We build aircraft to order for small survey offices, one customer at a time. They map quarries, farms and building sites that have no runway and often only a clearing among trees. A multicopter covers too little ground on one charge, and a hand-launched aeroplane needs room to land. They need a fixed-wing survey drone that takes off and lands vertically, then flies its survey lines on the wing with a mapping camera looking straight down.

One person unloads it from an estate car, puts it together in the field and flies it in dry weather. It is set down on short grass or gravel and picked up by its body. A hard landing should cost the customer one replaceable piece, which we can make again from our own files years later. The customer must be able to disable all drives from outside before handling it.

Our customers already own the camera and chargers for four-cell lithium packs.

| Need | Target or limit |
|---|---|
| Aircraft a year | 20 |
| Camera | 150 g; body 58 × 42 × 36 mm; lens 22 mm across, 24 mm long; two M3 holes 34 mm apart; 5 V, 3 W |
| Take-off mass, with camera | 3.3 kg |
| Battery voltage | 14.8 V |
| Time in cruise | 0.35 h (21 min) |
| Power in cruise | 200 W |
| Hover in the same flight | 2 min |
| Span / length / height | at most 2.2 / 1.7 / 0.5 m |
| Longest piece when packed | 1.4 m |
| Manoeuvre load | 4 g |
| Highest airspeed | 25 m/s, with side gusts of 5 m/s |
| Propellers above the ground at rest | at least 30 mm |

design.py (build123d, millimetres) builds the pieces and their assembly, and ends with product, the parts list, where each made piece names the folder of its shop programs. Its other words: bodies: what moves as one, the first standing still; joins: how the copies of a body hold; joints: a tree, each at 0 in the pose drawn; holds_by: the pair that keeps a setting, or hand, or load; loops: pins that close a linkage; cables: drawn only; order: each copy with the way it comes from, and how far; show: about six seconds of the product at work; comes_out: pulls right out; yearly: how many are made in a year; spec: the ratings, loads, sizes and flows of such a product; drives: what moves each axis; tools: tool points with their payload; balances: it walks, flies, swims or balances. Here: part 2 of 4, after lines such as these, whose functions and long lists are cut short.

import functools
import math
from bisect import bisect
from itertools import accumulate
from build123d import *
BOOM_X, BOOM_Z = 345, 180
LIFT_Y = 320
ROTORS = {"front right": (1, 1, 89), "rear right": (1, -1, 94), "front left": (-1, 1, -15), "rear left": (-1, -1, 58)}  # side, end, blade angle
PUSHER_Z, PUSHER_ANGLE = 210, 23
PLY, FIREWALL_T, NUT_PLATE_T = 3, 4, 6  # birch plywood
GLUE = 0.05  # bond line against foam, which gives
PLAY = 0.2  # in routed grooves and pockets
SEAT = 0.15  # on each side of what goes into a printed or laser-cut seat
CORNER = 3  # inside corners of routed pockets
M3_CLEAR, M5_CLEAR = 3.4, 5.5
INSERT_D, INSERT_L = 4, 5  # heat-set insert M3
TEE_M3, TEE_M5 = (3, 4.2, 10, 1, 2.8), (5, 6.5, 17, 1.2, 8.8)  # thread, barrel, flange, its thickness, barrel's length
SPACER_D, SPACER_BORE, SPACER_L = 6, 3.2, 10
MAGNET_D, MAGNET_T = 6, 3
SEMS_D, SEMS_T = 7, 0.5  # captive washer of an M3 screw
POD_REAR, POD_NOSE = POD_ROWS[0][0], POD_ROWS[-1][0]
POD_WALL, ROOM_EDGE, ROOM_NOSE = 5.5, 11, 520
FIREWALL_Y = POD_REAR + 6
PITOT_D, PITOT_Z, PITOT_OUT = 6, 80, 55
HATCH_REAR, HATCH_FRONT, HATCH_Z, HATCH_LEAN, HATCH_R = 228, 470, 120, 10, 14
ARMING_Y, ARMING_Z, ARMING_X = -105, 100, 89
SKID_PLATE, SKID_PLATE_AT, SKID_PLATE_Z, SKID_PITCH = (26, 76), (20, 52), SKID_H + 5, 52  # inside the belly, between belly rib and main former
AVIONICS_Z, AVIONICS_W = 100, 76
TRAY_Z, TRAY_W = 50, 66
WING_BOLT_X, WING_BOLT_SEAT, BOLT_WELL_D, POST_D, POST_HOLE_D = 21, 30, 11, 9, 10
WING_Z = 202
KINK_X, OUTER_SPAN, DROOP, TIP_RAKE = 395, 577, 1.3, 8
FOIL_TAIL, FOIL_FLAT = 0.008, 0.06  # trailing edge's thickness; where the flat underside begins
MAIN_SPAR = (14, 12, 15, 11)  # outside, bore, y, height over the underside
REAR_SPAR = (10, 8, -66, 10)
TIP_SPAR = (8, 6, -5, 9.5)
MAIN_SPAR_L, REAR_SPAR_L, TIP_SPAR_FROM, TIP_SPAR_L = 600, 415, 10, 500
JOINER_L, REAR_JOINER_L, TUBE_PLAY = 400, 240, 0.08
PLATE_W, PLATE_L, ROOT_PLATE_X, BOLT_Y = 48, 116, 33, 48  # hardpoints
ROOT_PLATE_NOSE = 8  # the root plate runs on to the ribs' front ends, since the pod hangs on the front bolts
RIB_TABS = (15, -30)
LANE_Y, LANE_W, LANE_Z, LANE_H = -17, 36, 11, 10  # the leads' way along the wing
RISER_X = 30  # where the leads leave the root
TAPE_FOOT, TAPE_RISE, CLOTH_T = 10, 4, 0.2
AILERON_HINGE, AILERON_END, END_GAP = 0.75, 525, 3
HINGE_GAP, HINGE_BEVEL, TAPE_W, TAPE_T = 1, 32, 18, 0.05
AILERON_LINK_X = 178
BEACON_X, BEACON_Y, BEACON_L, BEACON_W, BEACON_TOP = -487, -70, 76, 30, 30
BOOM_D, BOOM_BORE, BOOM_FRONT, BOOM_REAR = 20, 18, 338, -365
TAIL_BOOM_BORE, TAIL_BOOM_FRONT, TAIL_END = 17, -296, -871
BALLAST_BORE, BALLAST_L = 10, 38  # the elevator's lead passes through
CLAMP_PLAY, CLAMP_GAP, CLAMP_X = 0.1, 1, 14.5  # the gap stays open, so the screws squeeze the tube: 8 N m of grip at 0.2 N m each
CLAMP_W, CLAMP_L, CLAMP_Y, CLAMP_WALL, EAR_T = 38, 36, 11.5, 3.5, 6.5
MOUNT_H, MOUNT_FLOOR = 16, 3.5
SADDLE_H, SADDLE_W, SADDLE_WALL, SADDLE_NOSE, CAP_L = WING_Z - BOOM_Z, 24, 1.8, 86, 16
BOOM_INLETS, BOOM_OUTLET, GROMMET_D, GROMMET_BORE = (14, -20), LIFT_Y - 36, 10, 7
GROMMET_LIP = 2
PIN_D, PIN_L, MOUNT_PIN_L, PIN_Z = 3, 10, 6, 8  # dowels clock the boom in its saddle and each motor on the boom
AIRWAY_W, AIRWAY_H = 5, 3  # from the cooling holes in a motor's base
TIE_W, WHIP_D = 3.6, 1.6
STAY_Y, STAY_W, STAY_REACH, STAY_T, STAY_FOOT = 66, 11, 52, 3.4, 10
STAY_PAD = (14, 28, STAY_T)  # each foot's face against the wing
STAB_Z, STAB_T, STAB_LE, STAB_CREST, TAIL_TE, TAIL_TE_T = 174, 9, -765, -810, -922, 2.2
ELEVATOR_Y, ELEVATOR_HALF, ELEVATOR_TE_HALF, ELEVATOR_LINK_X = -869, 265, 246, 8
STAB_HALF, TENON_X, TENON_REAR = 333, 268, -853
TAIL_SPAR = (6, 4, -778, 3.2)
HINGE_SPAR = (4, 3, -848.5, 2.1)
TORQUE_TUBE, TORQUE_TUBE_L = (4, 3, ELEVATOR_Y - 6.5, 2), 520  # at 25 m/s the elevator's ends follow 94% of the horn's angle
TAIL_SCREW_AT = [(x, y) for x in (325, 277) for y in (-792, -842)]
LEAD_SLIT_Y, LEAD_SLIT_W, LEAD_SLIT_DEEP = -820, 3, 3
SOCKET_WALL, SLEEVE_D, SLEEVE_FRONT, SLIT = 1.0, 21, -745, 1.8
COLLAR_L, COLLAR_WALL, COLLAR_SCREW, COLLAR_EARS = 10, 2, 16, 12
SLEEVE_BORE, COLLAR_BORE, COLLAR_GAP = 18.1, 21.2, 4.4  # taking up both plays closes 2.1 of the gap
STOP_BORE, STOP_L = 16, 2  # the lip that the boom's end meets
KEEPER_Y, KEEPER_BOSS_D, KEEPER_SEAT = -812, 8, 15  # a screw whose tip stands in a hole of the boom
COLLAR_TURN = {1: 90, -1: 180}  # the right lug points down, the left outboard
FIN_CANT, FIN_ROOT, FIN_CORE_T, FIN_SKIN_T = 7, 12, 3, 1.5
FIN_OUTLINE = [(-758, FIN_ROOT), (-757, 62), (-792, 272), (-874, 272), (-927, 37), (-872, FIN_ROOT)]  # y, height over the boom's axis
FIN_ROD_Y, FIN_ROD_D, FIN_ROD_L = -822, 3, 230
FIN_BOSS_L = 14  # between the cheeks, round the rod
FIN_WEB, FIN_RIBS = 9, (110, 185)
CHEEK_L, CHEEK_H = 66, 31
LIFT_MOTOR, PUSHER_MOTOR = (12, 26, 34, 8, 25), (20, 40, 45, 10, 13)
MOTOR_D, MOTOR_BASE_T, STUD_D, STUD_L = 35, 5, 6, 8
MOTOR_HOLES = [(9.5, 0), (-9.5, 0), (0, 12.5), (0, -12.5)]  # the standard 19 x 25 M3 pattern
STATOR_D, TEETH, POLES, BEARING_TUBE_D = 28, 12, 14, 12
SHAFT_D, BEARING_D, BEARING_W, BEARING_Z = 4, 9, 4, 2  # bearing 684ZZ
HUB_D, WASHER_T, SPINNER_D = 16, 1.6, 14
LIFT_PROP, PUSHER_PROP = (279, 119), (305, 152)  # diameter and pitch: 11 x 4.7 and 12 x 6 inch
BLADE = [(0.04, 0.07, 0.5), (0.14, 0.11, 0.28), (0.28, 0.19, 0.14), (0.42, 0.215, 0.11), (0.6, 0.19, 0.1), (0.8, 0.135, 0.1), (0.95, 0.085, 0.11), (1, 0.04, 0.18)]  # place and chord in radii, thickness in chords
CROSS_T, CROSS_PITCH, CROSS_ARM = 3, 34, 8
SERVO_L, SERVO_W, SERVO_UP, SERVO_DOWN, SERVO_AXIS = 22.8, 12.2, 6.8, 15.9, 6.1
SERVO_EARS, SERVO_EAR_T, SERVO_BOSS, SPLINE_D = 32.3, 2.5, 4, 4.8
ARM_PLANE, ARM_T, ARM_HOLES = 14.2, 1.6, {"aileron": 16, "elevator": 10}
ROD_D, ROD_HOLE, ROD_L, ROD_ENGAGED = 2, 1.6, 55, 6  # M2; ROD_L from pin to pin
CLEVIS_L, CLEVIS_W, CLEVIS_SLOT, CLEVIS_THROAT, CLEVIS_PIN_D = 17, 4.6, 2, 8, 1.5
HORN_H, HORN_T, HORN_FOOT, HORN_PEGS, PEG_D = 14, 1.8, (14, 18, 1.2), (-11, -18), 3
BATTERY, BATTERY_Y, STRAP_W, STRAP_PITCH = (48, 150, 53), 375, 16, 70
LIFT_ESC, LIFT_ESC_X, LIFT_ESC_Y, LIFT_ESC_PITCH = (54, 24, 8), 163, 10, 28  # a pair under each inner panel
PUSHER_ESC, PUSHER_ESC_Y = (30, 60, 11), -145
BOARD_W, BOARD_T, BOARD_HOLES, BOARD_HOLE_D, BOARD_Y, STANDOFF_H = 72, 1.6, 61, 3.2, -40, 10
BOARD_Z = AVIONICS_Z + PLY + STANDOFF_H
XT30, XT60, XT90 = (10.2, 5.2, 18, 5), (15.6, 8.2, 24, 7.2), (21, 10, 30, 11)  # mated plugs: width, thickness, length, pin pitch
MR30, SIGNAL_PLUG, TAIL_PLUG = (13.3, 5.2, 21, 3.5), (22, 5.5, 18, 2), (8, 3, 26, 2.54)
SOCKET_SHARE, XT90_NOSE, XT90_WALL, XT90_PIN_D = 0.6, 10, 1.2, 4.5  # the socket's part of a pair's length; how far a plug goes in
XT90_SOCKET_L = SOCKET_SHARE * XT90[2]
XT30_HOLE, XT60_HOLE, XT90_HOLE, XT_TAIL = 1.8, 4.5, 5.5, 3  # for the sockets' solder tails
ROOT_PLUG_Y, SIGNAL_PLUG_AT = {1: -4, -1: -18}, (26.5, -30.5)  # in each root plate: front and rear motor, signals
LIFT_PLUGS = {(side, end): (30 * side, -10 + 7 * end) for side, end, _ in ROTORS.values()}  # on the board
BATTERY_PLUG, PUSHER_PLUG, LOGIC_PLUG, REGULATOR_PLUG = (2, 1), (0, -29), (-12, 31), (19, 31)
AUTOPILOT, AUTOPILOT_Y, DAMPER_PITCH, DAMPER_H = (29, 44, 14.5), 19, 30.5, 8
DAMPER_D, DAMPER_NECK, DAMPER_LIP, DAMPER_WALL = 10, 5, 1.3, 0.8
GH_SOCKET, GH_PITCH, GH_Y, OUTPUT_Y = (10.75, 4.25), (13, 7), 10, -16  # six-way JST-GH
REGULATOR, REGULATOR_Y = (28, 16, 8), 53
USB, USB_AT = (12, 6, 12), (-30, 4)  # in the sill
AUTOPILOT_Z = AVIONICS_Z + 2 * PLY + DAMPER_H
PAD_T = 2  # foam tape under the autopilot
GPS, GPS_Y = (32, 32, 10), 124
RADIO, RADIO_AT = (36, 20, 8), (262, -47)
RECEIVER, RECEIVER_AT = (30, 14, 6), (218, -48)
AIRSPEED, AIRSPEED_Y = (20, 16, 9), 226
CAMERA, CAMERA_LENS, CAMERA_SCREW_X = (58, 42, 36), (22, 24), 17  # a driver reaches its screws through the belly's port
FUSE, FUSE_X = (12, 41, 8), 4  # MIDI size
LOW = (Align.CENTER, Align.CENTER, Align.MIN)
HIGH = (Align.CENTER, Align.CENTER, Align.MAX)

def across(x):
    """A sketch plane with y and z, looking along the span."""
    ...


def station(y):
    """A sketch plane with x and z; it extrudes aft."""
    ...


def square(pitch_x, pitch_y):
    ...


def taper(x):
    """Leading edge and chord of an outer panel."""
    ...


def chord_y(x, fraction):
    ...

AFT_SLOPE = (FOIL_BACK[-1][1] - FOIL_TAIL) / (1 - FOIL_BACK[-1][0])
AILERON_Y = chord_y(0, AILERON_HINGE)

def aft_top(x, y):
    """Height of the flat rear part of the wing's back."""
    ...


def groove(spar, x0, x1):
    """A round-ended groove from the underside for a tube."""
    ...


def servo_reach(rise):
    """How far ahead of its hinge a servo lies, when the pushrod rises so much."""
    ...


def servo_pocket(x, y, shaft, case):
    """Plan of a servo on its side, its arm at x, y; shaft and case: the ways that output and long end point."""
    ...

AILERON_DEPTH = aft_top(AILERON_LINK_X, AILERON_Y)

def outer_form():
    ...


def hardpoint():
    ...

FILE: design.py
def make_root_plate():
    with BuildPart() as plate:
        with BuildSketch():
            add(hardpoint())
            with Locations((0, PLATE_L / 2)):
                Rectangle(PLATE_W, 2 * ROOT_PLATE_NOSE)
            with Locations(*[(WING_BOLT_X - ROOT_PLATE_X, y) for y in (BOLT_Y, -BOLT_Y)]):
                Circle(M5_CLEAR / 2, mode=Mode.SUBTRACT)
            with Locations(*[(RISER_X - ROOT_PLATE_X, y) for y in ROOT_PLUG_Y.values()]):
                Rectangle(XT30[1] + 2 * SEAT, XT30[0] + 2 * SEAT, mode=Mode.SUBTRACT)  # take XT30 sockets
            with Locations((SIGNAL_PLUG_AT[0] - ROOT_PLATE_X, SIGNAL_PLUG_AT[1])):
                Rectangle(SIGNAL_PLUG[0] + 2 * SEAT, SIGNAL_PLUG[1] + 2 * SEAT, mode=Mode.SUBTRACT)
            with Locations((0, RIB_TABS[0])):
                RectangleRounded(24, 14, 5, mode=Mode.SUBTRACT)  # lightening hole
        extrude(amount=PLY)
    return plate.part


def make_boom_plate():
    with BuildPart() as plate:
        with BuildSketch():
            add(hardpoint())
            with GridLocations(2 * CLAMP_X, 2 * BOLT_Y, 2, 2):
                Circle(TEE_M3[1] / 2, mode=Mode.SUBTRACT)
            RectangleRounded(SADDLE_W - 6, 2 * (BOLT_Y - CAP_L), CORNER, mode=Mode.SUBTRACT)  # lightening hole
        extrude(amount=PLY)
    return plate.part


def surface_section(hinge_y, hinge_z, rear_y, rear_z):
    """Corners of a control surface's section; its nose is bevelled under the tape."""
    y = hinge_y - HINGE_GAP / 2
    z = hinge_z - (hinge_z - rear_z) * (hinge_y - y) / (hinge_y - rear_y)
    return [(y - (z - 1) * math.tan(math.radians(HINGE_BEVEL)), 0), (y, z - 1), (y, z), (rear_y, rear_z), (rear_y, 0)]


def aileron_section(x):
    return surface_section(AILERON_Y, aft_top(x, AILERON_Y), chord_y(x, 1), FOIL_TAIL * taper(x)[1])


AILERON_HORN_SETBACK, AILERON_PEG_L = 8, 5


@functools.cache
def make_right_aileron():
    with BuildPart() as aileron:
        for x in (END_GAP, AILERON_END):
            with BuildSketch(across(x)):
                Polygon(*aileron_section(x), align=None)
        loft(ruled=True)
        with Locations(*[(AILERON_LINK_X, AILERON_Y - AILERON_HORN_SETBACK + y) for y in HORN_PEGS]):
            Cylinder(PEG_D / 2, AILERON_PEG_L + 1, align=LOW, mode=Mode.SUBTRACT)
    return aileron.part


def make_left_aileron():
    return mirror(make_right_aileron(), Plane.YZ)


def hinge_tape(length, slope, leg):
    """A strip on the back and a counter-strip folded into the bevel, stuck to each other across the gap; full throw takes 0.05 N m at most."""
    half, bevel = HINGE_GAP / 2, math.radians(HINGE_BEVEL)
    toe = (-half - leg * math.sin(bevel), -1 - slope * half - leg * math.cos(bevel))
    with BuildPart() as tape:
        with BuildSketch(across(0)):
            Polygon(*[(y, slope * y + z) for y, z in ((-TAPE_W / 2, 0), (TAPE_W / 2, 0), (TAPE_W / 2, TAPE_T), (-TAPE_W / 2, TAPE_T))], align=None)
            Polygon((half, -leg), (half, slope * half), (-half, -slope * half), (-half, -1 - slope * half), toe, (toe[0] + TAPE_T, toe[1]),
                    (TAPE_T - half, -1 - slope * half), *[(y, slope * y - TAPE_T) for y in (TAPE_T - half, half - TAPE_T)], (half - TAPE_T, -leg), align=None)
        extrude(amount=length / 2, both=True)
    return tape.part


def make_aileron_tape():
    return hinge_tape(AILERON_END - 2 * END_GAP, AFT_SLOPE, 9)


def make_elevator_tape():
    return hinge_tape(2 * ELEVATOR_HALF - 10, TAIL_SLOPE, 5)


def horn(slope, setback, peg):
    """Stands on a control surface with its eye square over the hinge line, which is the x axis."""
    width, length, thick = HORN_FOOT
    front, rear = -2.5 - setback, -2.5 - setback - length
    with BuildPart() as lever:
        with BuildSketch(across(0)):
            Polygon((rear, slope * rear), (front, slope * front), (front, slope * front + thick), (rear, slope * rear + thick), align=None)
        extrude(amount=width / 2, both=True)
        with BuildSketch(across(0)):
            Polygon((rear, slope * rear + thick), (front, slope * front + thick), (2, HORN_H - 2), (-2, HORN_H + 2), align=None)
            with Locations((0, HORN_H)):
                Circle(3)
                Circle(ROD_HOLE / 2, mode=Mode.SUBTRACT)  # drilled out after printing
        extrude(amount=HORN_T / 2, both=True)
        with Locations(*[(0, y - setback, slope * y + thick / 2) for y in HORN_PEGS]):
            Cylinder((PEG_D - PLAY) / 2, peg + thick / 2, align=HIGH)
    return lever.part


def make_aileron_horn():
    return horn(0, AILERON_HORN_SETBACK, AILERON_PEG_L)


def make_elevator_horn():
    return horn(TAIL_SLOPE, 0, 8)


def make_horn_plate():
    """Ties the horn's pegs to the torque tube."""
    with BuildPart() as plate:
        with BuildSketch():
            with Locations((0, HORN_PEGS[1] - 4)):
                RectangleRounded(22, 18, 2, align=(Align.CENTER, Align.MIN))
            with Locations(*[(0, y) for y in HORN_PEGS]):
                Circle(PEG_D / 2, mode=Mode.SUBTRACT)
        extrude(amount=HORN_FOOT[2])
    return plate.part


ROD_START = CLEVIS_L - ROD_ENGAGED
ROD_THREAD = CLEVIS_L - CLEVIS_THROAT


def make_pushrod():
    """Threaded M2 at both ends for clevises with their pins at y = 0 and y = ROD_L; half a turn of one moves neutral by 0.2."""
    with BuildPart() as rod:
        with BuildSketch(station(ROD_L - ROD_START)):
            Circle(ROD_D / 2)
        extrude(amount=ROD_L - 2 * ROD_START)
        chamfer(rod.edges().filter_by(GeomType.CIRCLE), 0.2)
    return rod.part


def make_clevis():
    """Its pin lies on the x axis; a jam nut locks it on the rod."""
    with BuildPart() as clevis:
        with BuildSketch(across(0)):
            with Locations((CLEVIS_THROAT / 2, 0)):
                SlotCenterToCenter(CLEVIS_THROAT, 4)
            Circle(CLEVIS_PIN_D / 2, mode=Mode.SUBTRACT)
        extrude(amount=CLEVIS_W / 2, both=True)
        Box(CLEVIS_SLOT, 2 * CLEVIS_THROAT, CLEVIS_W, mode=Mode.SUBTRACT)
        with Locations(station(CLEVIS_L)):
            Cylinder(CLEVIS_W / 2 + PLAY, ROD_THREAD, align=LOW)
            Cylinder(ROD_D / 2, ROD_THREAD, align=LOW, mode=Mode.SUBTRACT)
    return clevis.part


def make_jam_nut():
    with BuildPart() as nut:
        with BuildSketch():
            RegularPolygon(2, 6, major_radius=False)
        extrude(amount=1.6)
        Hole(ROD_D / 2)
    return nut.part


def make_clevis_pin():
    with BuildPart() as pin:
        with Locations(across(CLEVIS_W / 2)):
            Cylinder(CLEVIS_PIN_D / 2, CLEVIS_W + 0.3, align=HIGH)
            Cylinder(CLEVIS_PIN_D - PLAY, 0.6, align=LOW)
        chamfer(pin.edges().sort_by(Axis.X)[0], 0.3)
    return pin.part


def make_beacon_case():
    """Orange cover of the locator beacon, bedded on the left wing's back."""
    with BuildPart() as case:
        with Locations((BEACON_X, BEACON_Y, BEACON_TOP)):
            Box(BEACON_L, BEACON_W, 22, align=HIGH)
        fillet(case.edges().group_by(Axis.Z)[-1] + case.edges().filter_by(Axis.Z), 7)
        offset(amount=-SOCKET_WALL, openings=case.faces().sort_by(Axis.Z)[0])
        add(outer_form().mirror(Plane.YZ), mode=Mode.SUBTRACT)
        with BuildSketch(across(BEACON_X)):
            with Locations((BEACON_Y, BEACON_TOP - 14)):
                RectangleRounded(BEACON_W - 8, 22, 4)
        extrude(amount=BEACON_L, mode=Mode.SUBTRACT)  # the inboard end is open
    return case.part


# ---------------------------------------------------------------- Carbon tubes
def tube(d, bore, length):
    """Along x from the origin, its ends broken."""
    with BuildPart() as piece:
        with BuildSketch(across(0)):
            Circle(d / 2)
            if bore:
                Circle(bore / 2, mode=Mode.SUBTRACT)
        extrude(amount=length)
        chamfer(piece.edges().filter_by(GeomType.CIRCLE), min(0.3, (d - bore) / 6))
    return piece.part


def make_main_spar():
    return tube(*MAIN_SPAR[:2], MAIN_SPAR_L)


def make_rear_sleeve():
    return tube(*REAR_SPAR[:2], REAR_SPAR_L)


def make_tip_spar():
    return tube(*TIP_SPAR[:2], TIP_SPAR_L)


def make_wing_joiner():
    return tube(MAIN_SPAR[1] - TUBE_PLAY, MAIN_SPAR[1] - 2, JOINER_L)


def make_rear_joiner():
    return tube(REAR_SPAR[1] - TUBE_PLAY, REAR_SPAR[1] - 2, REAR_JOINER_L)


def make_tail_spar():
    return tube(*TAIL_SPAR[:2], 2 * STAB_HALF)


def make_fin_rod():
    return tube(FIN_ROD_D - GLUE, 0, FIN_ROD_L)


def make_ballast_ring():
    """Sits in a tail boom's rear end and balances the battery."""
    return tube(TAIL_BOOM_BORE - 2 * GLUE, BALLAST_BORE, BALLAST_L)


def make_hinge_spar():
    return tube(*HINGE_SPAR[:2], 2 * STAB_HALF)


def make_torque_tube():
    return tube(*TORQUE_TUBE[:2], TORQUE_TUBE_L)


def make_tail_boom():
    with BuildPart() as boom:
        add(tube(BOOM_BORE - TUBE_PLAY, TAIL_BOOM_BORE, TAIL_BOOM_FRONT - TAIL_END))
        with Locations((KEEPER_Y - TAIL_END, 0, 0)):
            Cylinder(M3_CLEAR / 2, BOOM_D, rotation=(90, 0, 0), mode=Mode.SUBTRACT)  # the keeper screw, from either side
        with Locations((-LIFT_Y - TAIL_END, 0, 0)):
            Cylinder(PIN_D / 2 + GLUE, BOOM_D, align=HIGH, mode=Mode.SUBTRACT)  # the rear motor's dowel
    return boom.part


BOOM_PORTS = [*[Pos(0, y, 0) for y in BOOM_INLETS], *[Pos(0, end * BOOM_OUTLET, 0) * Rot(0, 180, 0) for end in (1, -1)]]


def make_motor_boom():
    with BuildPart() as boom:
        add(Pos(0, BOOM_REAR, 0) * Rot(0, 0, 90) * tube(BOOM_D, BOOM_BORE, BOOM_FRONT - BOOM_REAR))
        with Locations(*BOOM_PORTS):
            Cylinder(GROMMET_D / 2, BOOM_D, align=LOW, mode=Mode.SUBTRACT)
        with Locations(Pos(0, BOLT_Y, 0), *[Pos(0, end * LIFT_Y, 0) * Rot(0, 180, 0) for end in (1, -1)]):
            Cylinder(PIN_D / 2 + GLUE, BOOM_D, align=LOW, mode=Mode.SUBTRACT)
    return boom.part


def make_grommet():
    """As it sits, bent to the boom's wall."""
    with BuildPart() as grommet:
        with BuildSketch(station(0)):
            Circle(BOOM_D / 2 + GROMMET_LIP)
            Circle(BOOM_BORE / 2 - GROMMET_LIP + PLAY, mode=Mode.SUBTRACT)
        extrude(amount=GROMMET_D, both=True)
        Cylinder(GROMMET_D / 2 + GROMMET_LIP, BOOM_D, align=LOW, mode=Mode.INTERSECT)
        Cylinder(GROMMET_BORE / 2, BOOM_D, align=LOW, mode=Mode.SUBTRACT)
        add(Pos(0, -BOOM_INLETS[0], 0) * make_motor_boom(), mode=Mode.SUBTRACT)
    return grommet.part


# ---------------------------------------------------------------- Clamps: the origin lies on the boom's axis
def boom_bore(d=BOOM_D + CLAMP_PLAY):
    with BuildPart() as bore:
        Cylinder(d / 2, 2000, rotation=(90, 0, 0))
    return bore.part


def make_motor_mount():
    with BuildPart() as mount:
        with BuildSketch(Plane.XY.offset(-MOUNT_H)):
            Circle(CLAMP_L / 2)
        extrude(amount=MOUNT_H - CLAMP_GAP / 2)
        with BuildSketch(station(0)):  # ears, on gussets
            Polygon((-CLAMP_W / 2, -CLAMP_GAP / 2), (-CLAMP_W / 2, -7), (-10, -MOUNT_H), (10, -MOUNT_H), (CLAMP_W / 2, -7), (CLAMP_W / 2, -CLAMP_GAP / 2), align=None)
        extrude(amount=CLAMP_L / 2 - 2, both=True)
        with BuildSketch():
            RectangleRounded(CLAMP_W, CLAMP_L + 1, 8)
        extrude(amount=-MOUNT_H, mode=Mode.INTERSECT)
        add(boom_bore(), mode=Mode.SUBTRACT)
        with Locations((0, 0, -MOUNT_H)):
            Cylinder(BEARING_D / 2, 0.8, align=LOW, mode=Mode.SUBTRACT)  # clears the shaft's end
            with PolarLocations(MOTOR_D / 2, 4, 45):
                Box(MOTOR_D / 2, AIRWAY_W, AIRWAY_H, align=LOW, mode=Mode.SUBTRACT)
        with Locations((0, 0, -PIN_Z)):
            Cylinder(PIN_D / 2 + GLUE, MOUNT_PIN_L, align=HIGH, mode=Mode.SUBTRACT)
        with Locations(*MOTOR_HOLES):
            CounterBoreHole(M3_CLEAR / 2, SEMS_D / 2 + PLAY, MOUNT_H - MOUNT_FLOOR)
        with GridLocations(2 * CLAMP_X, 2 * CLAMP_Y, 2, 2):
            Hole(INSERT_D / 2, INSERT_L + 2)
    return mount.part


def clamp_cap(length, rows):
    with BuildPart() as cap:
        with BuildSketch(station(0)) as arch:
            Circle(BOOM_D / 2 + CLAMP_WALL)
            RectangleRounded(CLAMP_W, 2 * EAR_T + CLAMP_GAP, 1.5)
            fillet(arch.vertices().filter_by(lambda v: abs(math.hypot(v.X, v.Y) - BOOM_D / 2 - CLAMP_WALL) < 0.01), 2)
            split(bisect_by=Plane.XZ.offset(-CLAMP_GAP / 2), keep=Keep.BOTTOM)
        extrude(amount=length / 2, both=True)
        add(boom_bore(), mode=Mode.SUBTRACT)
        with Locations(*[(side * CLAMP_X, y, BOOM_D) for side in (1, -1) for y in rows]):
            CounterBoreHole(M3_CLEAR / 2, SEMS_D / 2 + 0.1, BOOM_D - EAR_T - CLAMP_GAP / 2)
    return cap.part


def make_motor_cap():
    return clamp_cap(CLAMP_L - 4, (CLAMP_Y, -CLAMP_Y))


def make_saddle_cap():
    return clamp_cap(CAP_L, (0,))


def make_saddle():
    with BuildPart() as saddle:
        with BuildSketch(Plane.XY.offset(CLAMP_GAP / 2)):
            Rectangle(SADDLE_W, 2 * BOLT_Y)
            with Locations((0, (SADDLE_NOSE + BOLT_Y - CAP_L) / 2)):
                SlotOverall(SADDLE_NOSE - BOLT_Y + CAP_L, SADDLE_W, rotation=90)
            with GridLocations(0, 2 * BOLT_Y, 1, 2):
                RectangleRounded(CLAMP_W, CAP_L, 5)
            RectangleRounded(SADDLE_W - 2 * SADDLE_WALL, 2 * BOLT_Y - CAP_L + 8, CORNER, mode=Mode.SUBTRACT)  # the leads' room
            with Locations((0, (SADDLE_NOSE + BOLT_Y + 4) / 2)):
                SlotOverall(SADDLE_NOSE - BOLT_Y - 9, SADDLE_W - 2 * SADDLE_WALL, rotation=90, mode=Mode.SUBTRACT)
            with GridLocations(2 * CLAMP_X, 2 * BOLT_Y, 2, 2):
                Circle(M3_CLEAR / 2, mode=Mode.SUBTRACT)
        extrude(amount=SADDLE_H - CLAMP_GAP / 2)
        add(boom_bore(), mode=Mode.SUBTRACT)
        with Locations(*[(0, y, SADDLE_H) for y in BOOM_INLETS]):
            Box(CLAMP_W, 8, 9, align=HIGH, mode=Mode.SUBTRACT)  # phase leads
        with Locations((0, BOLT_Y, PIN_Z)):
            Cylinder(PIN_D / 2 + SEAT, PIN_L, align=LOW, mode=Mode.SUBTRACT)
    return saddle.part


def make_boom_stay():
    """The saddle's front cap, with a V that steadies the boom; its feet only bear on the wing, so it drops away with its two screws."""
    length = STAY_Y + STAY_W / 2 - BOLT_Y + CAP_L / 2
    cap = clamp_cap(length, ((CAP_L - length) / 2,))
    lean = math.atan2(SADDLE_H, STAY_REACH) + math.asin(BOOM_D / 2 / math.hypot(SADDLE_H, STAY_REACH))

    def vee(radius):
        touch = Vector(radius * math.sin(lean), -radius * math.cos(lean))
        reach = touch.X + (SADDLE_H - touch.Y) / math.tan(lean)
        with BuildSketch() as outline:
            with BuildLine():
                Polyline(touch, (reach, SADDLE_H), (-reach, SADDLE_H), (-touch.X, touch.Y))
                ThreePointArc((-touch.X, touch.Y), (0, -radius), touch)
            make_face()
        return outline.sketch

    with BuildPart() as stay:
        with BuildSketch(station(0)):
            add(vee(BOOM_D / 2 + GLUE + STAY_T))
            with Locations((0, SADDLE_H - STAY_T / 2)):
                Rectangle(2 * (STAY_REACH + STAY_FOOT), STAY_T)
            add(vee(BOOM_D / 2 + GLUE), mode=Mode.SUBTRACT)
        extrude(amount=STAY_W / 2, both=True)
        with Locations(*[(side * (STAY_REACH + STAY_PAD[0] / 2 + 1), STAY_W / 2, SADDLE_H) for side in (1, -1)]):
            Box(*STAY_PAD, align=(Align.CENTER, Align.MAX, Align.MAX))
        with Locations((0, (STAY_W - length) / 2, 0)):
            add(cap, rotation=(0, 180, 0))
    return stay.part


# ---------------------------------------------------------------- Tail: z = 0 is the stabilizer's underside, but the boom's axis for sockets and collars
TAIL_SLOPE = (STAB_T - TAIL_TE_T) / (STAB_CREST - TAIL_TE)


def tail_top(y):
    return min(STAB_T, TAIL_TE_T + TAIL_SLOPE * (y - TAIL_TE))


ELEVATOR_RISE = SERVO_W / 2 + ARM_HOLES["elevator"] - tail_top(ELEVATOR_Y) - TAPE_T - HORN_H
ELEVATOR_SERVO_Y = ELEVATOR_Y + servo_reach(ELEVATOR_RISE)
STAB_REAR = ELEVATOR_Y + HINGE_GAP / 2


def stab_section(rear):
    nose = STAB_LE - STAB_T / 2
    with BuildSketch() as profile:
        with BuildLine():
            Polyline((nose, STAB_T), (STAB_CREST, STAB_T), (rear, tail_top(rear)), (rear, 0), (nose, 0))
            ThreePointArc((nose, 0), (STAB_LE, STAB_T / 2), (nose, STAB_T))
        make_face()
    return profile.sketch


def stab_plan():
    half = [(TENON_X, STAB_REAR), (TENON_X, TENON_REAR), (STAB_HALF, TENON_REAR), (STAB_HALF, STAB_LE + 1)]
    with BuildSketch() as plan:
        Polygon(*half, *[(-x, y) for x, y in half[::-1]], align=None)
        fillet([plan.vertices().sort_by_distance((side * TENON_X, TENON_REAR))[0] for side in (1, -1)], CORNER)
    return plan.sketch


def elevator_servo_window():
    return servo_pocket(ELEVATOR_LINK_X, ELEVATOR_SERVO_Y, -1, -1)


LEAD_SLIT = (ELEVATOR_LINK_X + 28, TENON_X - 5)


def make_stabilizer():
    with BuildPart() as stab:
        extrude(across(0) * stab_section(STAB_REAR - 1), STAB_HALF + 1, both=True)
        extrude(stab_plan(), 20, both=True, mode=Mode.INTERSECT)
        add(groove(TAIL_SPAR, -STAB_HALF, STAB_HALF), mode=Mode.SUBTRACT)
        add(groove(HINGE_SPAR, -STAB_HALF, STAB_HALF), mode=Mode.SUBTRACT)
        extrude(elevator_servo_window(), STAB_T, mode=Mode.SUBTRACT)
        with BuildSketch(Plane.XY.offset(STAB_T)):
            with Locations((sum(LEAD_SLIT) / 2, LEAD_SLIT_Y)):
                SlotCenterToCenter(LEAD_SLIT[1] - LEAD_SLIT[0], LEAD_SLIT_W)
        extrude(amount=-LEAD_SLIT_DEEP, mode=Mode.SUBTRACT)
        with Locations(*[(side * x, y) for side in (1, -1) for x, y in TAIL_SCREW_AT]):
            Hole((SPACER_D + PLAY) / 2)
    return stab.part


def elevator_section():
    return surface_section(ELEVATOR_Y, tail_top(ELEVATOR_Y), TAIL_TE, TAIL_TE_T)


def elevator_plan():
    with BuildSketch() as plan:
        Polygon((-ELEVATOR_TE_HALF, TAIL_TE), (ELEVATOR_TE_HALF, TAIL_TE), (ELEVATOR_HALF, ELEVATOR_Y - HINGE_GAP / 2), (-ELEVATOR_HALF, ELEVATOR_Y - HINGE_GAP / 2), align=None)
    return plan.sketch


def make_elevator():
    with BuildPart() as elevator:
        with BuildSketch(across(0)):
            Polygon(*elevator_section(), align=None)
        extrude(amount=ELEVATOR_HALF + 1, both=True)
        extrude(elevator_plan(), 20, both=True, mode=Mode.INTERSECT)
        add(groove(TORQUE_TUBE, -ELEVATOR_HALF, ELEVATOR_HALF), mode=Mode.SUBTRACT)
        with Locations(*[(ELEVATOR_LINK_X, ELEVATOR_Y + y) for y in HORN_PEGS]):
            Hole(PEG_D / 2)
    return elevator.part


FIN_PLANE = Plane.YZ.rotated((0, FIN_CANT, 0))
KEEPER = Pos(KEEPER_SEAT, KEEPER_Y, 0) * Rot(0, 90, 0)


@functools.cache
def make_right_tail_socket():
    """Sleeve on the boom, with a pocket for the stabilizer, and for the fin two cheeks and a boss: its rod bears there with 4 MPa in a side gust."""
    floor, fin_t = STAB_Z - BOOM_Z, FIN_CORE_T + 2 * FIN_SKIN_T + PLAY
    mouth, chord = TENON_X + CORNER - BOOM_X, STAB_LE - TENON_REAR
    with BuildPart() as socket:
        with BuildSketch(station(SLEEVE_FRONT)):
            Circle(SLEEVE_D / 2)
        extrude(amount=SLEEVE_FRONT - TAIL_END + STOP_L)
        with Locations(KEEPER):
            Cylinder(KEEPER_BOSS_D / 2, KEEPER_SEAT, align=HIGH)
        with BuildSketch(across(mouth)) as pocket:
            with Locations((TENON_REAR + chord / 2, floor + STAB_T / 2)):
                Rectangle(chord + 2 * (SOCKET_WALL + SEAT), STAB_T + 2 * (SOCKET_WALL + SEAT))
            fillet(pocket.vertices().group_by(Axis.X)[-1], STAB_T / 2)
        extrude(amount=-mouth)
        with BuildSketch(FIN_PLANE):
            with Locations((FIN_ROD_Y, CHEEK_H / 2)):
                RectangleRounded(CHEEK_L, CHEEK_H, 4)
        extrude(amount=fin_t / 2 + SOCKET_WALL + 0.4, both=True)
        with BuildSketch(FIN_PLANE):
            Polygon(*FIN_OUTLINE, align=None)
            with Locations((FIN_ROD_Y, 0)):
                Rectangle(FIN_BOSS_L, 2 * CHEEK_H + 2, mode=Mode.SUBTRACT)
        extrude(amount=fin_t / 2, both=True, mode=Mode.SUBTRACT)
        with Locations(Rot(0, FIN_CANT, 0) * Pos(0, FIN_ROD_Y, CHEEK_H)):
            CounterSinkHole(FIN_ROD_D / 2 + 0.1, FIN_ROD_D / 2 + 0.6, CHEEK_H - FIN_ROOT, 90)
        with BuildSketch(across(mouth)):
            with Locations((0, floor)):
                add(stab_section(TENON_REAR))
            offset(amount=SEAT, kind=Kind.INTERSECTION)
        extrude(amount=STAB_HALF - TENON_X - CORNER, mode=Mode.SUBTRACT)
        add(boom_bore(STOP_BORE), mode=Mode.SUBTRACT)
        with Locations(station(SLEEVE_FRONT)):
            Cylinder(SLEEVE_BORE / 2, SLEEVE_FRONT - TAIL_END, align=LOW, mode=Mode.SUBTRACT)  # drilled out after printing
        with Locations(station(TAIL_END)):
            Cone(SLEEVE_BORE / 2, 0, 0.3 * SLEEVE_BORE, align=LOW, mode=Mode.SUBTRACT)  # the drill's point
        with Locations(KEEPER):
            CounterBoreHole(M3_CLEAR / 2, INSERT_D / 2, INSERT_L, KEEPER_SEAT)
        chamfer(socket.edges().filter_by(GeomType.CIRCLE).group_by(Axis.Y)[-1], 0.4)
        with Locations((0, SLEEVE_FRONT, 0)):
            Box(SLIT, 2 * SLEEVE_D, 3.6 * COLLAR_L, rotation=(90, 0, 0), mode=Mode.SUBTRACT)  # slit under the collar
        with Locations(*[(x - BOOM_X, y, floor) for x, y in TAIL_SCREW_AT]):
            Hole(M3_CLEAR / 2)
            Cylinder(SPACER_D / 2 + 2 * SEAT, 2 * STAB_T, align=LOW, mode=Mode.SUBTRACT)  # a spacer pins the foam and takes the screw's force
    return socket.part


def make_left_tail_socket():
    return mirror(make_right_tail_socket(), Plane.YZ)


def make_tail_collar():
    with BuildPart() as collar:
        with BuildSketch(station(0)):
            Circle(SLEEVE_D / 2 + COLLAR_WALL)
            with Locations((COLLAR_SCREW - 2, 0)):
                RectangleRounded(13, COLLAR_EARS, 1)
            Circle(COLLAR_BORE / 2, mode=Mode.SUBTRACT)
            with Locations((COLLAR_SCREW, 0)):
                Rectangle(SLEEVE_D, COLLAR_GAP, mode=Mode.SUBTRACT)
        extrude(amount=COLLAR_L / 2, both=True)
        with Locations((COLLAR_SCREW, 0)):
            Hole(M3_CLEAR / 2)
    return collar.part


def fin_windows():
    """Lightening holes in the middle ply"""
    with BuildSketch() as windows:
        Polygon(*FIN_OUTLINE, align=None)
        offset(amount=-FIN_WEB, kind=Kind.INTERSECTION)
        with Locations((FIN_ROD_Y, 0)):
            Rectangle(FIN_ROD_D + FIN_WEB + 4, 600, mode=Mode.SUBTRACT)
            Rectangle(300, 2 * (CHEEK_H + FIN_WEB), mode=Mode.SUBTRACT)
        with Locations(*[(FIN_ROD_Y, z) for z in FIN_RIBS]):
            Rectangle(300, FIN_WEB, mode=Mode.SUBTRACT)
    return windows.sketch


def fin_ply(thickness, slotted):
    with BuildPart() as ply:
        with BuildSketch() as outline:
            Polygon(*FIN_OUTLINE, align=None)
            fillet(outline.vertices().group_by(Axis.Y)[-1], 10)
            with Locations((FIN_ROD_Y, 0)):
                Rectangle(FIN_BOSS_L + 2 * SEAT, 2 * (CHEEK_H + SEAT), mode=Mode.SUBTRACT)  # the socket's boss
            if slotted:
                add(fin_windows(), mode=Mode.SUBTRACT)
                with Locations((FIN_ROD_Y, FIN_ROOT)):
                    Rectangle(FIN_ROD_D, 2 * FIN_ROD_L, mode=Mode.SUBTRACT)
        extrude(amount=thickness)
    return ply.part


def make_fin_core():
    return fin_ply(FIN_CORE_T, slotted=True)


def make_fin_skin():
    return fin_ply(FIN_SKIN_T, slotted=False)


# ---------------------------------------------------------------- Motors and propellers: the base lies on z = 0, the shaft points up
def tube_top(motor):
    return motor[1] - 3.1


def motor_base(motor):
    with BuildPart() as base:
        with BuildSketch():
            Circle(MOTOR_D / 2)
            with PolarLocations(MOTOR_D * 0.35, 4, 45):
                Circle(3, mode=Mode.SUBTRACT)  # cooling holes
            with Locations(*MOTOR_HOLES):
                Circle(1.5, mode=Mode.SUBTRACT)
        extrude(amount=MOTOR_BASE_T)
        Cylinder(BEARING_TUBE_D / 2, tube_top(motor), align=LOW)
        Hole(BEARING_D / 2 - 0.7)
        Cylinder(BEARING_D / 2, BEARING_Z + BEARING_W, align=LOW, mode=Mode.SUBTRACT)
        with Locations((0, 0, tube_top(motor))):
            Cylinder(BEARING_D / 2, BEARING_W, align=HIGH, mode=Mode.SUBTRACT)
    return base.part


def motor_stator(motor):
    stack, height = motor[:2]
    with BuildPart() as stator:
        with Locations((0, 0, (MOTOR_BASE_T + height - 2) / 2)):
            Cylinder(BEARING_TUBE_D / 2 + 2, stack)
            with PolarLocations(STATOR_D * 0.38, TEETH):
                Box(STATOR_D * 0.22, 2, stack)  # tooth
                Box(STATOR_D * 0.15, 4, stack + 4)  # its coil
            with PolarLocations(STATOR_D / 2 - 0.7, TEETH):
                Box(0.9, 5.2, stack)  # its shoe
        Hole(BEARING_TUBE_D / 2)
    return stator.part


def motor_bell(motor):
    stack, height, seat, hub, _ = motor
    rim, inside, shaft, tip = MOTOR_D / 2, MOTOR_D / 2 - 1.2, SHAFT_D / 2 - 0.02, seat + hub + WASHER_T + STUD_L
    with BuildPart() as bell:
        with BuildSketch(Plane.XZ):
            Polygon((0, 0.4), (shaft, 0.4), (shaft, BEARING_Z - 0.75), (1.6, BEARING_Z - 0.75), (1.6, BEARING_Z - 0.1), (shaft, BEARING_Z - 0.1),
                    (shaft, height - 3), (2.8, height - 3), (2.8, height - 2), (inside, height - 2), (inside, MOTOR_BASE_T + 0.6), (rim, MOTOR_BASE_T + 0.6),
                    (rim, height - 1.5), (rim - 1.5, height), (HUB_D / 2 + 1, height), (SPINNER_D / 2, height + 3), (SPINNER_D / 2, seat),
                    (STUD_D / 2, seat), (STUD_D / 2, tip - 0.6), (STUD_D / 2 - 0.6, tip), (0, tip), align=None)
        revolve(axis=Axis.Z)
        with Locations((0, 0, (MOTOR_BASE_T + height - 2) / 2)):
            with PolarLocations(STATOR_D / 2 + 1.4, POLES):
                Box(2.2, 5, stack)  # magnets
        with Locations((0, 0, height)):
            with PolarLocations(MOTOR_D * 0.355, 6):
                Cylinder(2.8, 5, mode=Mode.SUBTRACT)  # cooling holes
    return bell.part


def make_lift_motor_base():
    return motor_base(LIFT_MOTOR)


def make_lift_motor_stator():
    return motor_stator(LIFT_MOTOR)


def make_lift_motor_bell():
    return motor_bell(LIFT_MOTOR)


def make_pusher_motor_base():
    return motor_base(PUSHER_MOTOR)


def make_pusher_motor_stator():
    return motor_stator(PUSHER_MOTOR)


def make_pusher_motor_bell():
    return motor_bell(PUSHER_MOTOR)


def ring(d, bore, thickness):
    with BuildPart() as piece:
        Cylinder(d / 2, thickness, align=LOW)
        Hole(bore / 2)
    return piece.part


def make_motor_bearing():
    with BuildPart() as bearing:
        add(ring(BEARING_D, SHAFT_D, BEARING_W))
        with Locations((0, 0, 0), (0, 0, BEARING_W - 0.3)):
            add(ring(BEARING_D - 1.4, SHAFT_D + 1.4, 0.3), mode=Mode.SUBTRACT)  # the shields lie below the rings
    return bearing.part


def make_motor_clip():
    with BuildPart() as clip:
        add(ring(7, 3.2, 0.6))
        with Locations((3, 0, 0)):
            Box(6, 2.6, 2, mode=Mode.SUBTRACT)
    return clip.part


def propeller(size, hub):
    """Two blades that pull toward +z as they turn anticlockwise about it."""
    radius, pitch = size[0] / 2, size[1]
    with BuildPart() as blade:
        for place, width, thickness in BLADE:
            r, chord = place * radius, width * radius
            twist = min(math.degrees(math.atan2(pitch, 2 * math.pi * r)), 190 * place)
            with BuildSketch(across(r).rotated((twist, 0, 0))):
                with BuildLine():
                    Spline(*[(u * chord, v * chord * thickness) for u, v in ((-0.56, -0.2), (-0.2, 0.35), (0.2, 0.5), (0.44, -0.1), (0.25, -0.45), (-0.15, -0.42), (-0.56, -0.4))])
                    Line((-0.56 * chord, -0.4 * chord * thickness), (-0.56 * chord, -0.2 * chord * thickness))
                make_face()
        loft()
    with BuildPart() as prop:
        Cylinder(HUB_D / 2, hub, rotation=(0, 0, 90))
        with PolarLocations(0, 2):
            add(blade.part)
        Hole(STUD_D / 2 + 0.03)
    return prop.part


@functools.cache
def make_lift_propeller_ccw():
    return propeller(LIFT_PROP, LIFT_MOTOR[3])


def make_lift_propeller_cw():
    return mirror(make_lift_propeller_ccw(), Plane.XZ)


def make_pusher_propeller():
    return propeller(PUSHER_PROP, PUSHER_MOTOR[3])


def spinner(length):
    with BuildPart() as nut:
        with BuildSketch(Plane.XZ):
            with BuildLine():
                Polyline((0, length), (0, 0), (SPINNER_D / 2, 0), (SPINNER_D / 2, 5))
                Bezier((SPINNER_D / 2, 5), (SPINNER_D / 2, 0.6 * length + 2), (SPINNER_D / 4, length), (0, length))
            make_face()
        revolve(axis=Axis.Z)
        Cylinder(STUD_D / 2, STUD_L + 2, align=LOW, mode=Mode.SUBTRACT)
        with GridLocations(SPINNER_D + 2, 0, 2, 1):
            Box(4, SPINNER_D, 10, mode=Mode.SUBTRACT)  # flats for a 12 spanner
    return nut.part


def make_lift_spinner():
    return spinner(LIFT_MOTOR[4])


def make_pusher_spinner():
    return spinner(PUSHER_MOTOR[4])


def make_propeller_washer():
    return ring(12, 6.4, WASHER_T)

# ---------------------------------------------------------------- Servos: the output's axis is z, the ears lie on z = 0
def make_servo_case():
    middle = SERVO_AXIS - SERVO_L / 2
    with BuildPart() as case:
        with BuildSketch(Plane.XY.offset(-SERVO_DOWN)):
            with Locations((middle, 0)):
                RectangleRounded(SERVO_L, SERVO_W, 0.6)
        extrude(amount=SERVO_DOWN + SERVO_UP)
        with BuildSketch():
            with Locations((middle, 0)):
                RectangleRounded(SERVO_EARS, SERVO_W, 1)
                with GridLocations(SERVO_L + 5, 0, 2, 1):
                    Circle(1, mode=Mode.SUBTRACT)
        extrude(amount=SERVO_EAR_T)
        with BuildSketch(Plane.XY.offset(SERVO_UP)):  # covers of the last two gears
            Circle(SERVO_AXIS - 0.3)
            with Locations((-SERVO_AXIS - 0.5, 0)):
                Circle(2.8)
        extrude(amount=SERVO_BOSS)
        with Locations((0, 0, SERVO_UP)):
            Cylinder(SPLINE_D / 2 + 0.04, SERVO_BOSS, align=LOW, mode=Mode.SUBTRACT)
    return case.part


def make_servo_arm():
    """The output spline with its arm, which points along x."""
    reach = max(ARM_HOLES.values())
    with BuildPart() as arm:
        with Locations((0, 0, SERVO_UP + 0.1)):
            Cylinder(SPLINE_D / 2, ARM_PLANE - SERVO_UP, align=LOW)
        with Locations((0, 0, ARM_PLANE)):
            Cylinder(SPLINE_D / 2 + 1.2, ARM_PLANE - SERVO_UP - SERVO_BOSS - 0.3, align=HIGH)
            Cylinder(1.8, ARM_T / 2 + 1, align=LOW)  # the arm's screw
        with BuildSketch(Plane.XY.offset(ARM_PLANE)):
            Circle(SPLINE_D / 2 + 1.2)
            Polygon((0, -3), (reach, -2), (reach, 2), (0, 3), align=None)
            with Locations((reach, 0)):
                Circle(2)
            with Locations(*[(x, 0) for x in ARM_HOLES.values()]):
                Circle(ROD_HOLE / 2, mode=Mode.SUBTRACT)
        extrude(amount=ARM_T / 2, both=True)
    return arm.part


# ---------------------------------------------------------------- Electric units
def module(size, edge=1.0):
    """A cased or sleeved unit that stands on z = 0."""
    with BuildPart() as unit:
        Box(*size, align=LOW)
        fillet(unit.edges(), edge)
    return unit.part


def make_battery():
    return module(BATTERY, 3)


def make_lift_controller():
    return module(LIFT_ESC, 2)


def make_pusher_controller():
    with BuildPart() as controller:
        add(module(PUSHER_ESC, 2))
        with GridLocations(4, 0, 6, 1):
            Box(2, PUSHER_ESC[1] - 20, 4, mode=Mode.SUBTRACT)  # heat sink
    return controller.part


def make_autopilot():
    width, _, height = AUTOPILOT
    with BuildPart() as pilot:
        add(module(AUTOPILOT, 1.5))
        with Locations((0, OUTPUT_Y, height)):
            Box(width - 3, 8, 4, mode=Mode.SUBTRACT)  # bank of outputs
        with Locations((0, GH_Y, height)):
            with GridLocations(*GH_PITCH, 2, 3):
                Box(*GH_SOCKET, 4, mode=Mode.SUBTRACT)  # keyed JST-GH sockets
    return pilot.part


def make_autopilot_pad():
    with BuildPart() as pad:
        Box(DAMPER_PITCH - 8, AUTOPILOT[1] - 4, PAD_T, align=LOW)
    return pad.part


def make_servo_regulator():
    return module(REGULATOR, 2)


def make_service_socket():
    with BuildPart() as socket:
        Box(*USB, align=HIGH)
        with BuildSketch():
            SlotOverall(8.4, 2.6)  # USB-C
        extrude(amount=-6.2, mode=Mode.SUBTRACT)
    return socket.part


def make_satellite_receiver():
    return module(GPS, 3)


def make_telemetry_radio():
    return module(RADIO)


def make_radio_receiver():
    return module(RECEIVER)


def make_beacon():
    return module((BEACON_L - 26, BEACON_W - 15, 7))


def make_airspeed_sensor():
    with BuildPart() as sensor:
        add(module(AIRSPEED))
        with Locations((0, 0, AIRSPEED[2])):
            with GridLocations(5, 0, 2, 1):
                Cylinder(1.2, 4, align=LOW)  # nipples for total and static pressure
    return sensor.part


def make_pitot_tube():
    inside = POD_NOSE - ROOM_NOSE + 6
    with BuildPart() as pitot:
        with BuildSketch(Plane.XZ):
            Polygon((0.6, -inside), (PITOT_D / 2, -inside), (PITOT_D / 2, 0), (PITOT_D / 2 + 1.5, 0), (2, 6), (2, PITOT_OUT - 3), (0.9, PITOT_OUT), (0.6, PITOT_OUT), align=None)
        revolve(axis=Axis.Z)
    return pitot.part


def make_camera():
    with BuildPart() as camera:
        add(module(CAMERA, 3))
        Cylinder(CAMERA_LENS[0] / 2, CAMERA_LENS[1], align=HIGH)
        with Locations((0, 0, -CAMERA_LENS[1])):
            Cone(CAMERA_LENS[0] / 2 - 2, 7, 3, align=LOW, mode=Mode.SUBTRACT)
        with GridLocations(2 * CAMERA_SCREW_X, 0, 2, 1):
            Cylinder(1.5, 6, align=LOW, mode=Mode.SUBTRACT)
    return camera.part


def keyed(size, inset=0.0):
    """Section of a connector, keyed by two cut corners; an XT plug has its minus there."""
    with BuildSketch() as outline:
        Rectangle(size[0] - 2 * inset, size[1] - 2 * inset)
        chamfer(outline.vertices().group_by(Axis.X)[0], size[1] / 4 - inset / 2)
    return outline.sketch


def plug_pair(size):
    """A socket on z = 0 with its slimmer plug in it."""
    width, thick, length, _ = size
    with BuildPart() as pair:
        extrude(keyed(size), SOCKET_SHARE * length)
        extrude(keyed(size, 0.4), length)
        with Locations((0, 0, 0.85 * length)):
            with GridLocations(0, thick, 1, 2):
                Box(width / 2, 1.6, length / 6, mode=Mode.SUBTRACT)  # finger grips
    return pair.part


def board_plug(size, hole):
    with BuildPart() as plug:
        add(plug_pair(size))
        with GridLocations(size[3], 0, 2, 1):
            Cylinder((hole - PLAY) / 2, XT_TAIL, align=HIGH)
    return plug.part


def make_xt30_plug():
    return board_plug(XT30, XT30_HOLE)


def make_xt60_plug():
    return board_plug(XT60, XT60_HOLE)


def make_xt90_plug():
    return board_plug(XT90, XT90_HOLE)


def make_root_plug():
    return plug_pair(XT30)


def make_signal_plug():
    return plug_pair(SIGNAL_PLUG)


def make_phase_plug():
    return plug_pair(MR30)


def make_xt90_socket():
    """Its mouth lies on z = 0."""
    with BuildPart() as socket:
        extrude(keyed(XT90), -XT90_SOCKET_L)
        extrude(keyed(XT90, XT90_WALL), -XT90_NOSE - PLAY, mode=Mode.SUBTRACT)
        with Locations((0, 0, -1)), GridLocations(XT90[3], 0, 2, 1):
            Cylinder(XT90_PIN_D / 2, XT90_NOSE, align=HIGH)
    return socket.part


def xt90_nose():
    """What goes into the socket; its sleeves grip the socket's slit pins."""
    with BuildPart() as nose:
        extrude(keyed(XT90, XT90_WALL + 0.1), -XT90_NOSE)
        chamfer(nose.edges().group_by(Axis.Z)[0], 0.4)
        with GridLocations(XT90[3], 0, 2, 1):
            Hole(XT90_PIN_D / 2)
    return nose.part


def make_battery_plug():
    with BuildPart() as plug:
        add(xt90_nose())
        extrude(keyed(XT90), XT90[2] - XT90_SOCKET_L)
    return plug.part


def make_main_fuse():
    """In its sleeve, with the leads soldered to its tabs."""
    return module(FUSE, 2)


def make_tail_plug():
    return plug_pair(TAIL_PLUG)


def make_logic_plug():
    return module((14, 4.5, 8), 0.4)


def make_regulator_plug():
    return module((6, 4.5, 8), 0.4)


def make_arming_plug():
    with BuildPart() as plug:
        add(xt90_nose())
        add(module((XT90[0] + 7, XT90[1] + 3, 18), 1.5))  # the grip, with the wire loop in it
    return plug.part


def make_power_board():
    with BuildPart() as board:
        with BuildSketch():
            RectangleRounded(BOARD_W, BOARD_W, CORNER)
            with GridLocations(BOARD_HOLES, BOARD_HOLES, 2, 2):
                Circle(BOARD_HOLE_D / 2, mode=Mode.SUBTRACT)
            with Locations(*LIFT_PLUGS.values()), GridLocations(0, XT30[3], 1, 2):
                Circle(XT30_HOLE / 2, mode=Mode.SUBTRACT)
            for at, size, hole in ((BATTERY_PLUG, XT90, XT90_HOLE), (PUSHER_PLUG, XT60, XT60_HOLE)):
                with Locations(at), GridLocations(size[3], 0, 2, 1):
                    Circle(hole / 2, mode=Mode.SUBTRACT)
        extrude(amount=BOARD_T)
    return board.part


def band(corners, width, lock):
    """A strap or tie drawn tight round these corners (x, z), with its buckle or head at lock."""
    with BuildPart() as loop:
        with BuildSketch(station(0)):
            Polygon(*corners, align=None)
            offset(amount=1)
            with Locations(lock):
                Rectangle(7, 5)
            Polygon(*corners, align=None, mode=Mode.SUBTRACT)
        extrude(amount=width / 2, both=True)
    return loop.part


def make_battery_strap():
    x, z = BATTERY[0] / 2, BATTERY[2]
    return band([(-x, -PLY), (x, -PLY), (x, z), (-x, z)], STRAP_W, (x, z - 10))


def make_antenna_tie():
    hug = [Vector(0, BOOM_D / 2 / math.cos(math.radians(10))).rotate(Axis.Z, turn) for turn in range(40, 321, 20)]
    top = BOOM_D / 2 + WHIP_D
    return band([*[(at.X, at.Y) for at in hug], (WHIP_D, top), (-WHIP_D, top)], TIE_W, (-BOOM_D / 2 - 1, 0))


# ---------------------------------------------------------------- Fasteners
@functools.cache
def socket_screw(d, length, head_d, head_h, key, button=False):
    with BuildPart() as screw:
        Cylinder(head_d / 2, head_h, align=LOW)
        fillet(screw.edges().sort_by(Axis.Z)[-1], 0.85 * head_h if button else 0.1 * d)
        Cylinder(d / 2, length, align=HIGH)
        chamfer(screw.edges().sort_by(Axis.Z)[0], 0.12 * d)
        with BuildSketch(Plane.XY.offset(head_h)):
            RegularPolygon(key / 2, 6, major_radius=False)
        extrude(amount=-0.6 * head_h, mode=Mode.SUBTRACT)
    return screw.part


def make_cap_screw(length):
    return socket_screw(3, length, 5.5, 3, 2.5)


def make_button_screw(length):
    return socket_screw(3, length, 5.7, 1.65, 2, button=True)


def with_washer(screw):
    """The screw on its captive washer, which bears on z = 0: 11 MPa on the plastic at 0.2 N m."""
    with BuildPart() as sems:
        Cylinder(SEMS_D / 2, SEMS_T, align=LOW)
        with Locations((0, 0, SEMS_T)):
            add(screw)
    return sems.part


def make_clamp_screw():
    return with_washer(make_cap_screw(12))


def make_motor_screw():
    return with_washer(make_button_screw(8))


def make_saddle_screw():
    return with_washer(make_cap_screw(35))


def make_wing_bolt():
    return socket_screw(5, 40, 8.5, 5, 4)


def make_lock_nut():
    with BuildPart() as nut:
        with BuildSketch():
            RegularPolygon(2.75, 6, major_radius=False, rotation=30)
        extrude(amount=2.4)
        Cylinder(2.6, 4, align=LOW)
        Hole(1.5)
    return nut.part


def tee_nut(thread, barrel, flange, thickness, length):
    with BuildPart() as nut:
        Cylinder(flange / 2, thickness, align=LOW)
        Cylinder(barrel / 2, length, align=HIGH)
        chamfer(nut.edges().sort_by(Axis.Z)[0], 0.3)
        Hole(thread / 2)
    return nut.part


def make_tee_nut():
    return tee_nut(*TEE_M3)


def make_deck_nut():
    return tee_nut(*TEE_M5)


def make_insert():
    with BuildPart() as insert:
        Cylinder(INSERT_D / 2, INSERT_L, align=HIGH)
        Hole(1.5)
    return insert.part


def make_tail_spacer():
    with BuildPart() as spacer:
        add(ring(SPACER_D, SPACER_BORE, SPACER_L))
        chamfer(spacer.edges().filter_by(GeomType.CIRCLE), 0.2)
    return spacer.part


def make_standoff():
    with BuildPart() as standoff:
        with BuildSketch():
            RegularPolygon(2.75, 6, major_radius=False)
        extrude(amount=STANDOFF_H)
        Hole(1.5)
    return standoff.part


def make_damper():
    """A hollow silicone ball, buttoned into a plate at each end: 0.4 N/mm, so that four carry the autopilot at 39 Hz, under the rotors' 113."""
    neck, bore, waist = DAMPER_NECK / 2, DAMPER_NECK / 2 - DAMPER_WALL, DAMPER_H / 2
    lip, end = neck + DAMPER_LIP, -PLY - DAMPER_LIP
    foot = [(lip, 0), (neck, 0), (neck, -PLY), (lip, -PLY), (lip - 0.6, end), (bore, end), (bore, DAMPER_WALL), (lip - DAMPER_WALL / 2, DAMPER_WALL)]
    head = [(r, DAMPER_H - z) for r, z in foot]
    with BuildPart() as damper:
        with BuildSketch(Plane.XZ):
            with BuildLine():
                Polyline(*foot)
                Polyline(*head)
                ThreePointArc(foot[0], (DAMPER_D / 2, waist), head[0])
                ThreePointArc(foot[-1], (DAMPER_D / 2 - DAMPER_WALL, waist), head[-1])
            make_face()
        revolve(axis=Axis.Z)
    return damper.part


def make_magnet():
    with BuildPart() as magnet:
        Cylinder(MAGNET_D / 2, MAGNET_T, align=LOW)
        chamfer(magnet.edges().filter_by(GeomType.CIRCLE), 0.2)
    return magnet.part


def dowel(length):
    with BuildPart() as pin:
        Cylinder(PIN_D / 2, length, align=LOW)
        chamfer(pin.edges().filter_by(GeomType.CIRCLE), 0.3)
    return pin.part


def make_saddle_pin():
    return dowel(PIN_L)


def make_mount_pin():
    return dowel(MOUNT_PIN_L)


# ---------------------------------------------------------------- Places
FLIP = Rot(180, 0, 0)
WING = Pos(0, 0, WING_Z)
STAB = Pos(0, 0, STAB_Z)
BOARD = Pos(0, BOARD_Y, BOARD_Z)
PUSHER = Pos(0, FIREWALL_Y - CROSS_T, PUSHER_Z) * Rot(90, 0, 0)
ARMING = Location(Plane((ARMING_X, ARMING_Y, ARMING_Z), (0, 0, 1), (1, 0, 0)))
PILOT = Pos(0, AUTOPILOT_Y, AUTOPILOT_Z) * Rot(0, 0, -90)
BATTERY_PLUG_Z, BATTERY_TOP = HATCH_Z + 4, TRAY_Z + PLY + BATTERY[2]
SOCKET_TOP = STAB_Z + STAB_T + SEAT + SOCKET_WALL
PUSHER_ESC_Z = WING_Z - PLY - PUSHER_ESC[2]


def outer_wing(side):
    return Pos(side * KINK_X, 0, WING_Z) * Rot(0, side * DROOP, 0)


def handed(side, thickness):
    """A flat piece is turned over for the left side."""
    return Pos() if side > 0 else Pos(0, 0, thickness) * Rot(0, 180, 0)


def outward(side, spar, x=0.0):
    return Pos(side * x, *spar[2:]) * Rot(0, 0, 90 - 90 * side)


def boom(side, y=0.0):
    return Pos(side * BOOM_X, y, BOOM_Z)


def fin(side, offset_x):
    return boom(side) * Rot(0, side * FIN_CANT, 0) * Location(across(offset_x))


def collar(side):
    return boom(side, SLEEVE_FRONT - COLLAR_L / 2) * Rot(0, COLLAR_TURN[side], 0)


def keeper(side):
    return boom(side, KEEPER_Y) * Rot(0, 90 * side, 0) * Pos(0, 0, KEEPER_SEAT)


def lying(side, x, y, z):
    """A connector along the span, its socket inboard."""
    return Location(Plane((side * x, y, z), (0, 1, 0), (side, 0, 0)))


def aileron_hinge(side, x=AILERON_LINK_X):
    """On the wing's back, with its x axis along the hinge line."""
    rise = (aft_top(OUTER_SPAN, AILERON_Y) - aft_top(0, AILERON_Y)) / OUTER_SPAN
    return outer_wing(side) * Pos(side * x, AILERON_Y, aft_top(x, AILERON_Y)) * Rot(0, -side * math.degrees(math.atan(rise)), 0)


def linkage(hinge, depth, horn_z, arm, shaft, case):
    """Places of a servo and its linkage; arm is negative below the surface, shaft and case as for its pocket."""
    up = math.copysign(1, arm)
    eye, axis_z = horn_z + up * HORN_H, SERVO_W / 2 - depth
    reach = servo_reach(axis_z + arm - eye)
    origin = (-shaft * ARM_PLANE, reach, axis_z)
    return {"hinge": hinge,
            "case": hinge * Location(Plane(origin, (0, -case, 0), (shaft, 0, 0))),
            "arm": hinge * Location(Plane(origin, (0, 0, up), (shaft, 0, 0))),
            "horn": hinge * Pos(0, 0, horn_z) * Rot(0, 90 - 90 * up, 0),
            "rod": hinge * Pos(0, 0, eye) * Rot(math.degrees(math.asin((axis_z + arm - eye) / ROD_L)), 0, 0) * Rot(0, 90 - 90 * shaft, 0)}


LINKAGES = {"right aileron": linkage(aileron_hinge(1), AILERON_DEPTH, -AILERON_DEPTH - GLUE, -ARM_HOLES["aileron"], 1, 1),
            "left aileron": linkage(aileron_hinge(-1), AILERON_DEPTH, -AILERON_DEPTH - GLUE, -ARM_HOLES["aileron"], -1, 1),
            "elevator": linkage(STAB * Pos(ELEVATOR_LINK_X, ELEVATOR_Y, tail_top(ELEVATOR_Y)), tail_top(ELEVATOR_Y), TAPE_T, ARM_HOLES["elevator"], -1, -1)}
CLEVISES = [link["rod"] * end for link in LINKAGES.values() for end in (Pos(), Pos(0, ROD_L, 0) * FLIP)]
MOUNTS = [boom(side, end * LIFT_Y) for side, end, _ in ROTORS.values()]
LIFTS = [mount * Pos(0, 0, -MOUNT_H) * FLIP for mount in MOUNTS]
HUBS = [mount * Pos(0, 0, -MOUNT_H - LIFT_MOTOR[2] - LIFT_MOTOR[3] / 2) * Rot(0, 0, angle) for mount, (_, _, angle) in zip(MOUNTS, ROTORS.values())]
SADDLE_SCREWS = [boom(side) * Pos(x, y, 0) for side in (1, -1) for x, y in square(2 * CLAMP_X, 2 * BOLT_Y)]
TAIL_SCREWS = [STAB * Pos(side * x, y, 0) for side in (1, -1) for x, y in TAIL_SCREW_AT]
STANDOFFS = [Pos(x, BOARD_Y + y, AVIONICS_Z) for x, y in square(BOARD_HOLES, BOARD_HOLES)]
SKID_SCREWS = [Pos(side * SKID_PLATE_AT[0], SKID_PLATE_AT[1] + end * SKID_PITCH / 2, 0) for side in (1, -1) for end in (1, -1)]
DAMPERS = [Pos(x, AUTOPILOT_Y + y, AVIONICS_Z) for x, y in square(DAMPER_PITCH, DAMPER_PITCH)]
EAR_Z = CLAMP_GAP / 2 + EAR_T


def spot(place, x=0.0, y=0.0, z=0.0):
    return tuple((place * Pos(x, y, z)).position)


def heading(place, x=0.0, y=0.0, z=0.0):
    return tuple(Vector(spot(place, x, y, z)) - place.position)


# ---------------------------------------------------------------- Harness
RED, BLACK, YELLOW = "red rubber", "black rubber", "#e0a040 rubber"
AWG10, AWG12, AWG16, AWG22, AWG26, SIX_CORE, SENSOR = 5, 4, 2.6, 1.5, 0.9, 3.6, 2  # over the insulation; the last two hold several cores in one sheath
LANES = {"front": -9.5, "elevator": -12.3, "rear": -24, "aileron": -27, "radio": -30, "receiver": -32.5}  # the signal leads along the wing
LOOP_X, LOOP_LOW, LOOP_HIGH = 48, 68, 170  # service loops beside the avionics deck: the wing lifts 150 before its plugs are pulled
PILOT_TOP = AUTOPILOT_Z + PAD_T + AUTOPILOT[2] - 2
LANE_TOP, BOARD_TOP = WING_Z + LANE_Z + 0.5, BOARD_Z + BOARD_T
UNDER_WING, LIFT_ESC_Z = WING_Z - TAPE_RISE / 2, WING_Z - LIFT_ESC[2] / 3
LIFT_ESC_IN, LIFT_ESC_OUT = LIFT_ESC_X - LIFT_ESC[0] / 2, LIFT_ESC_X + LIFT_ESC[0] / 2
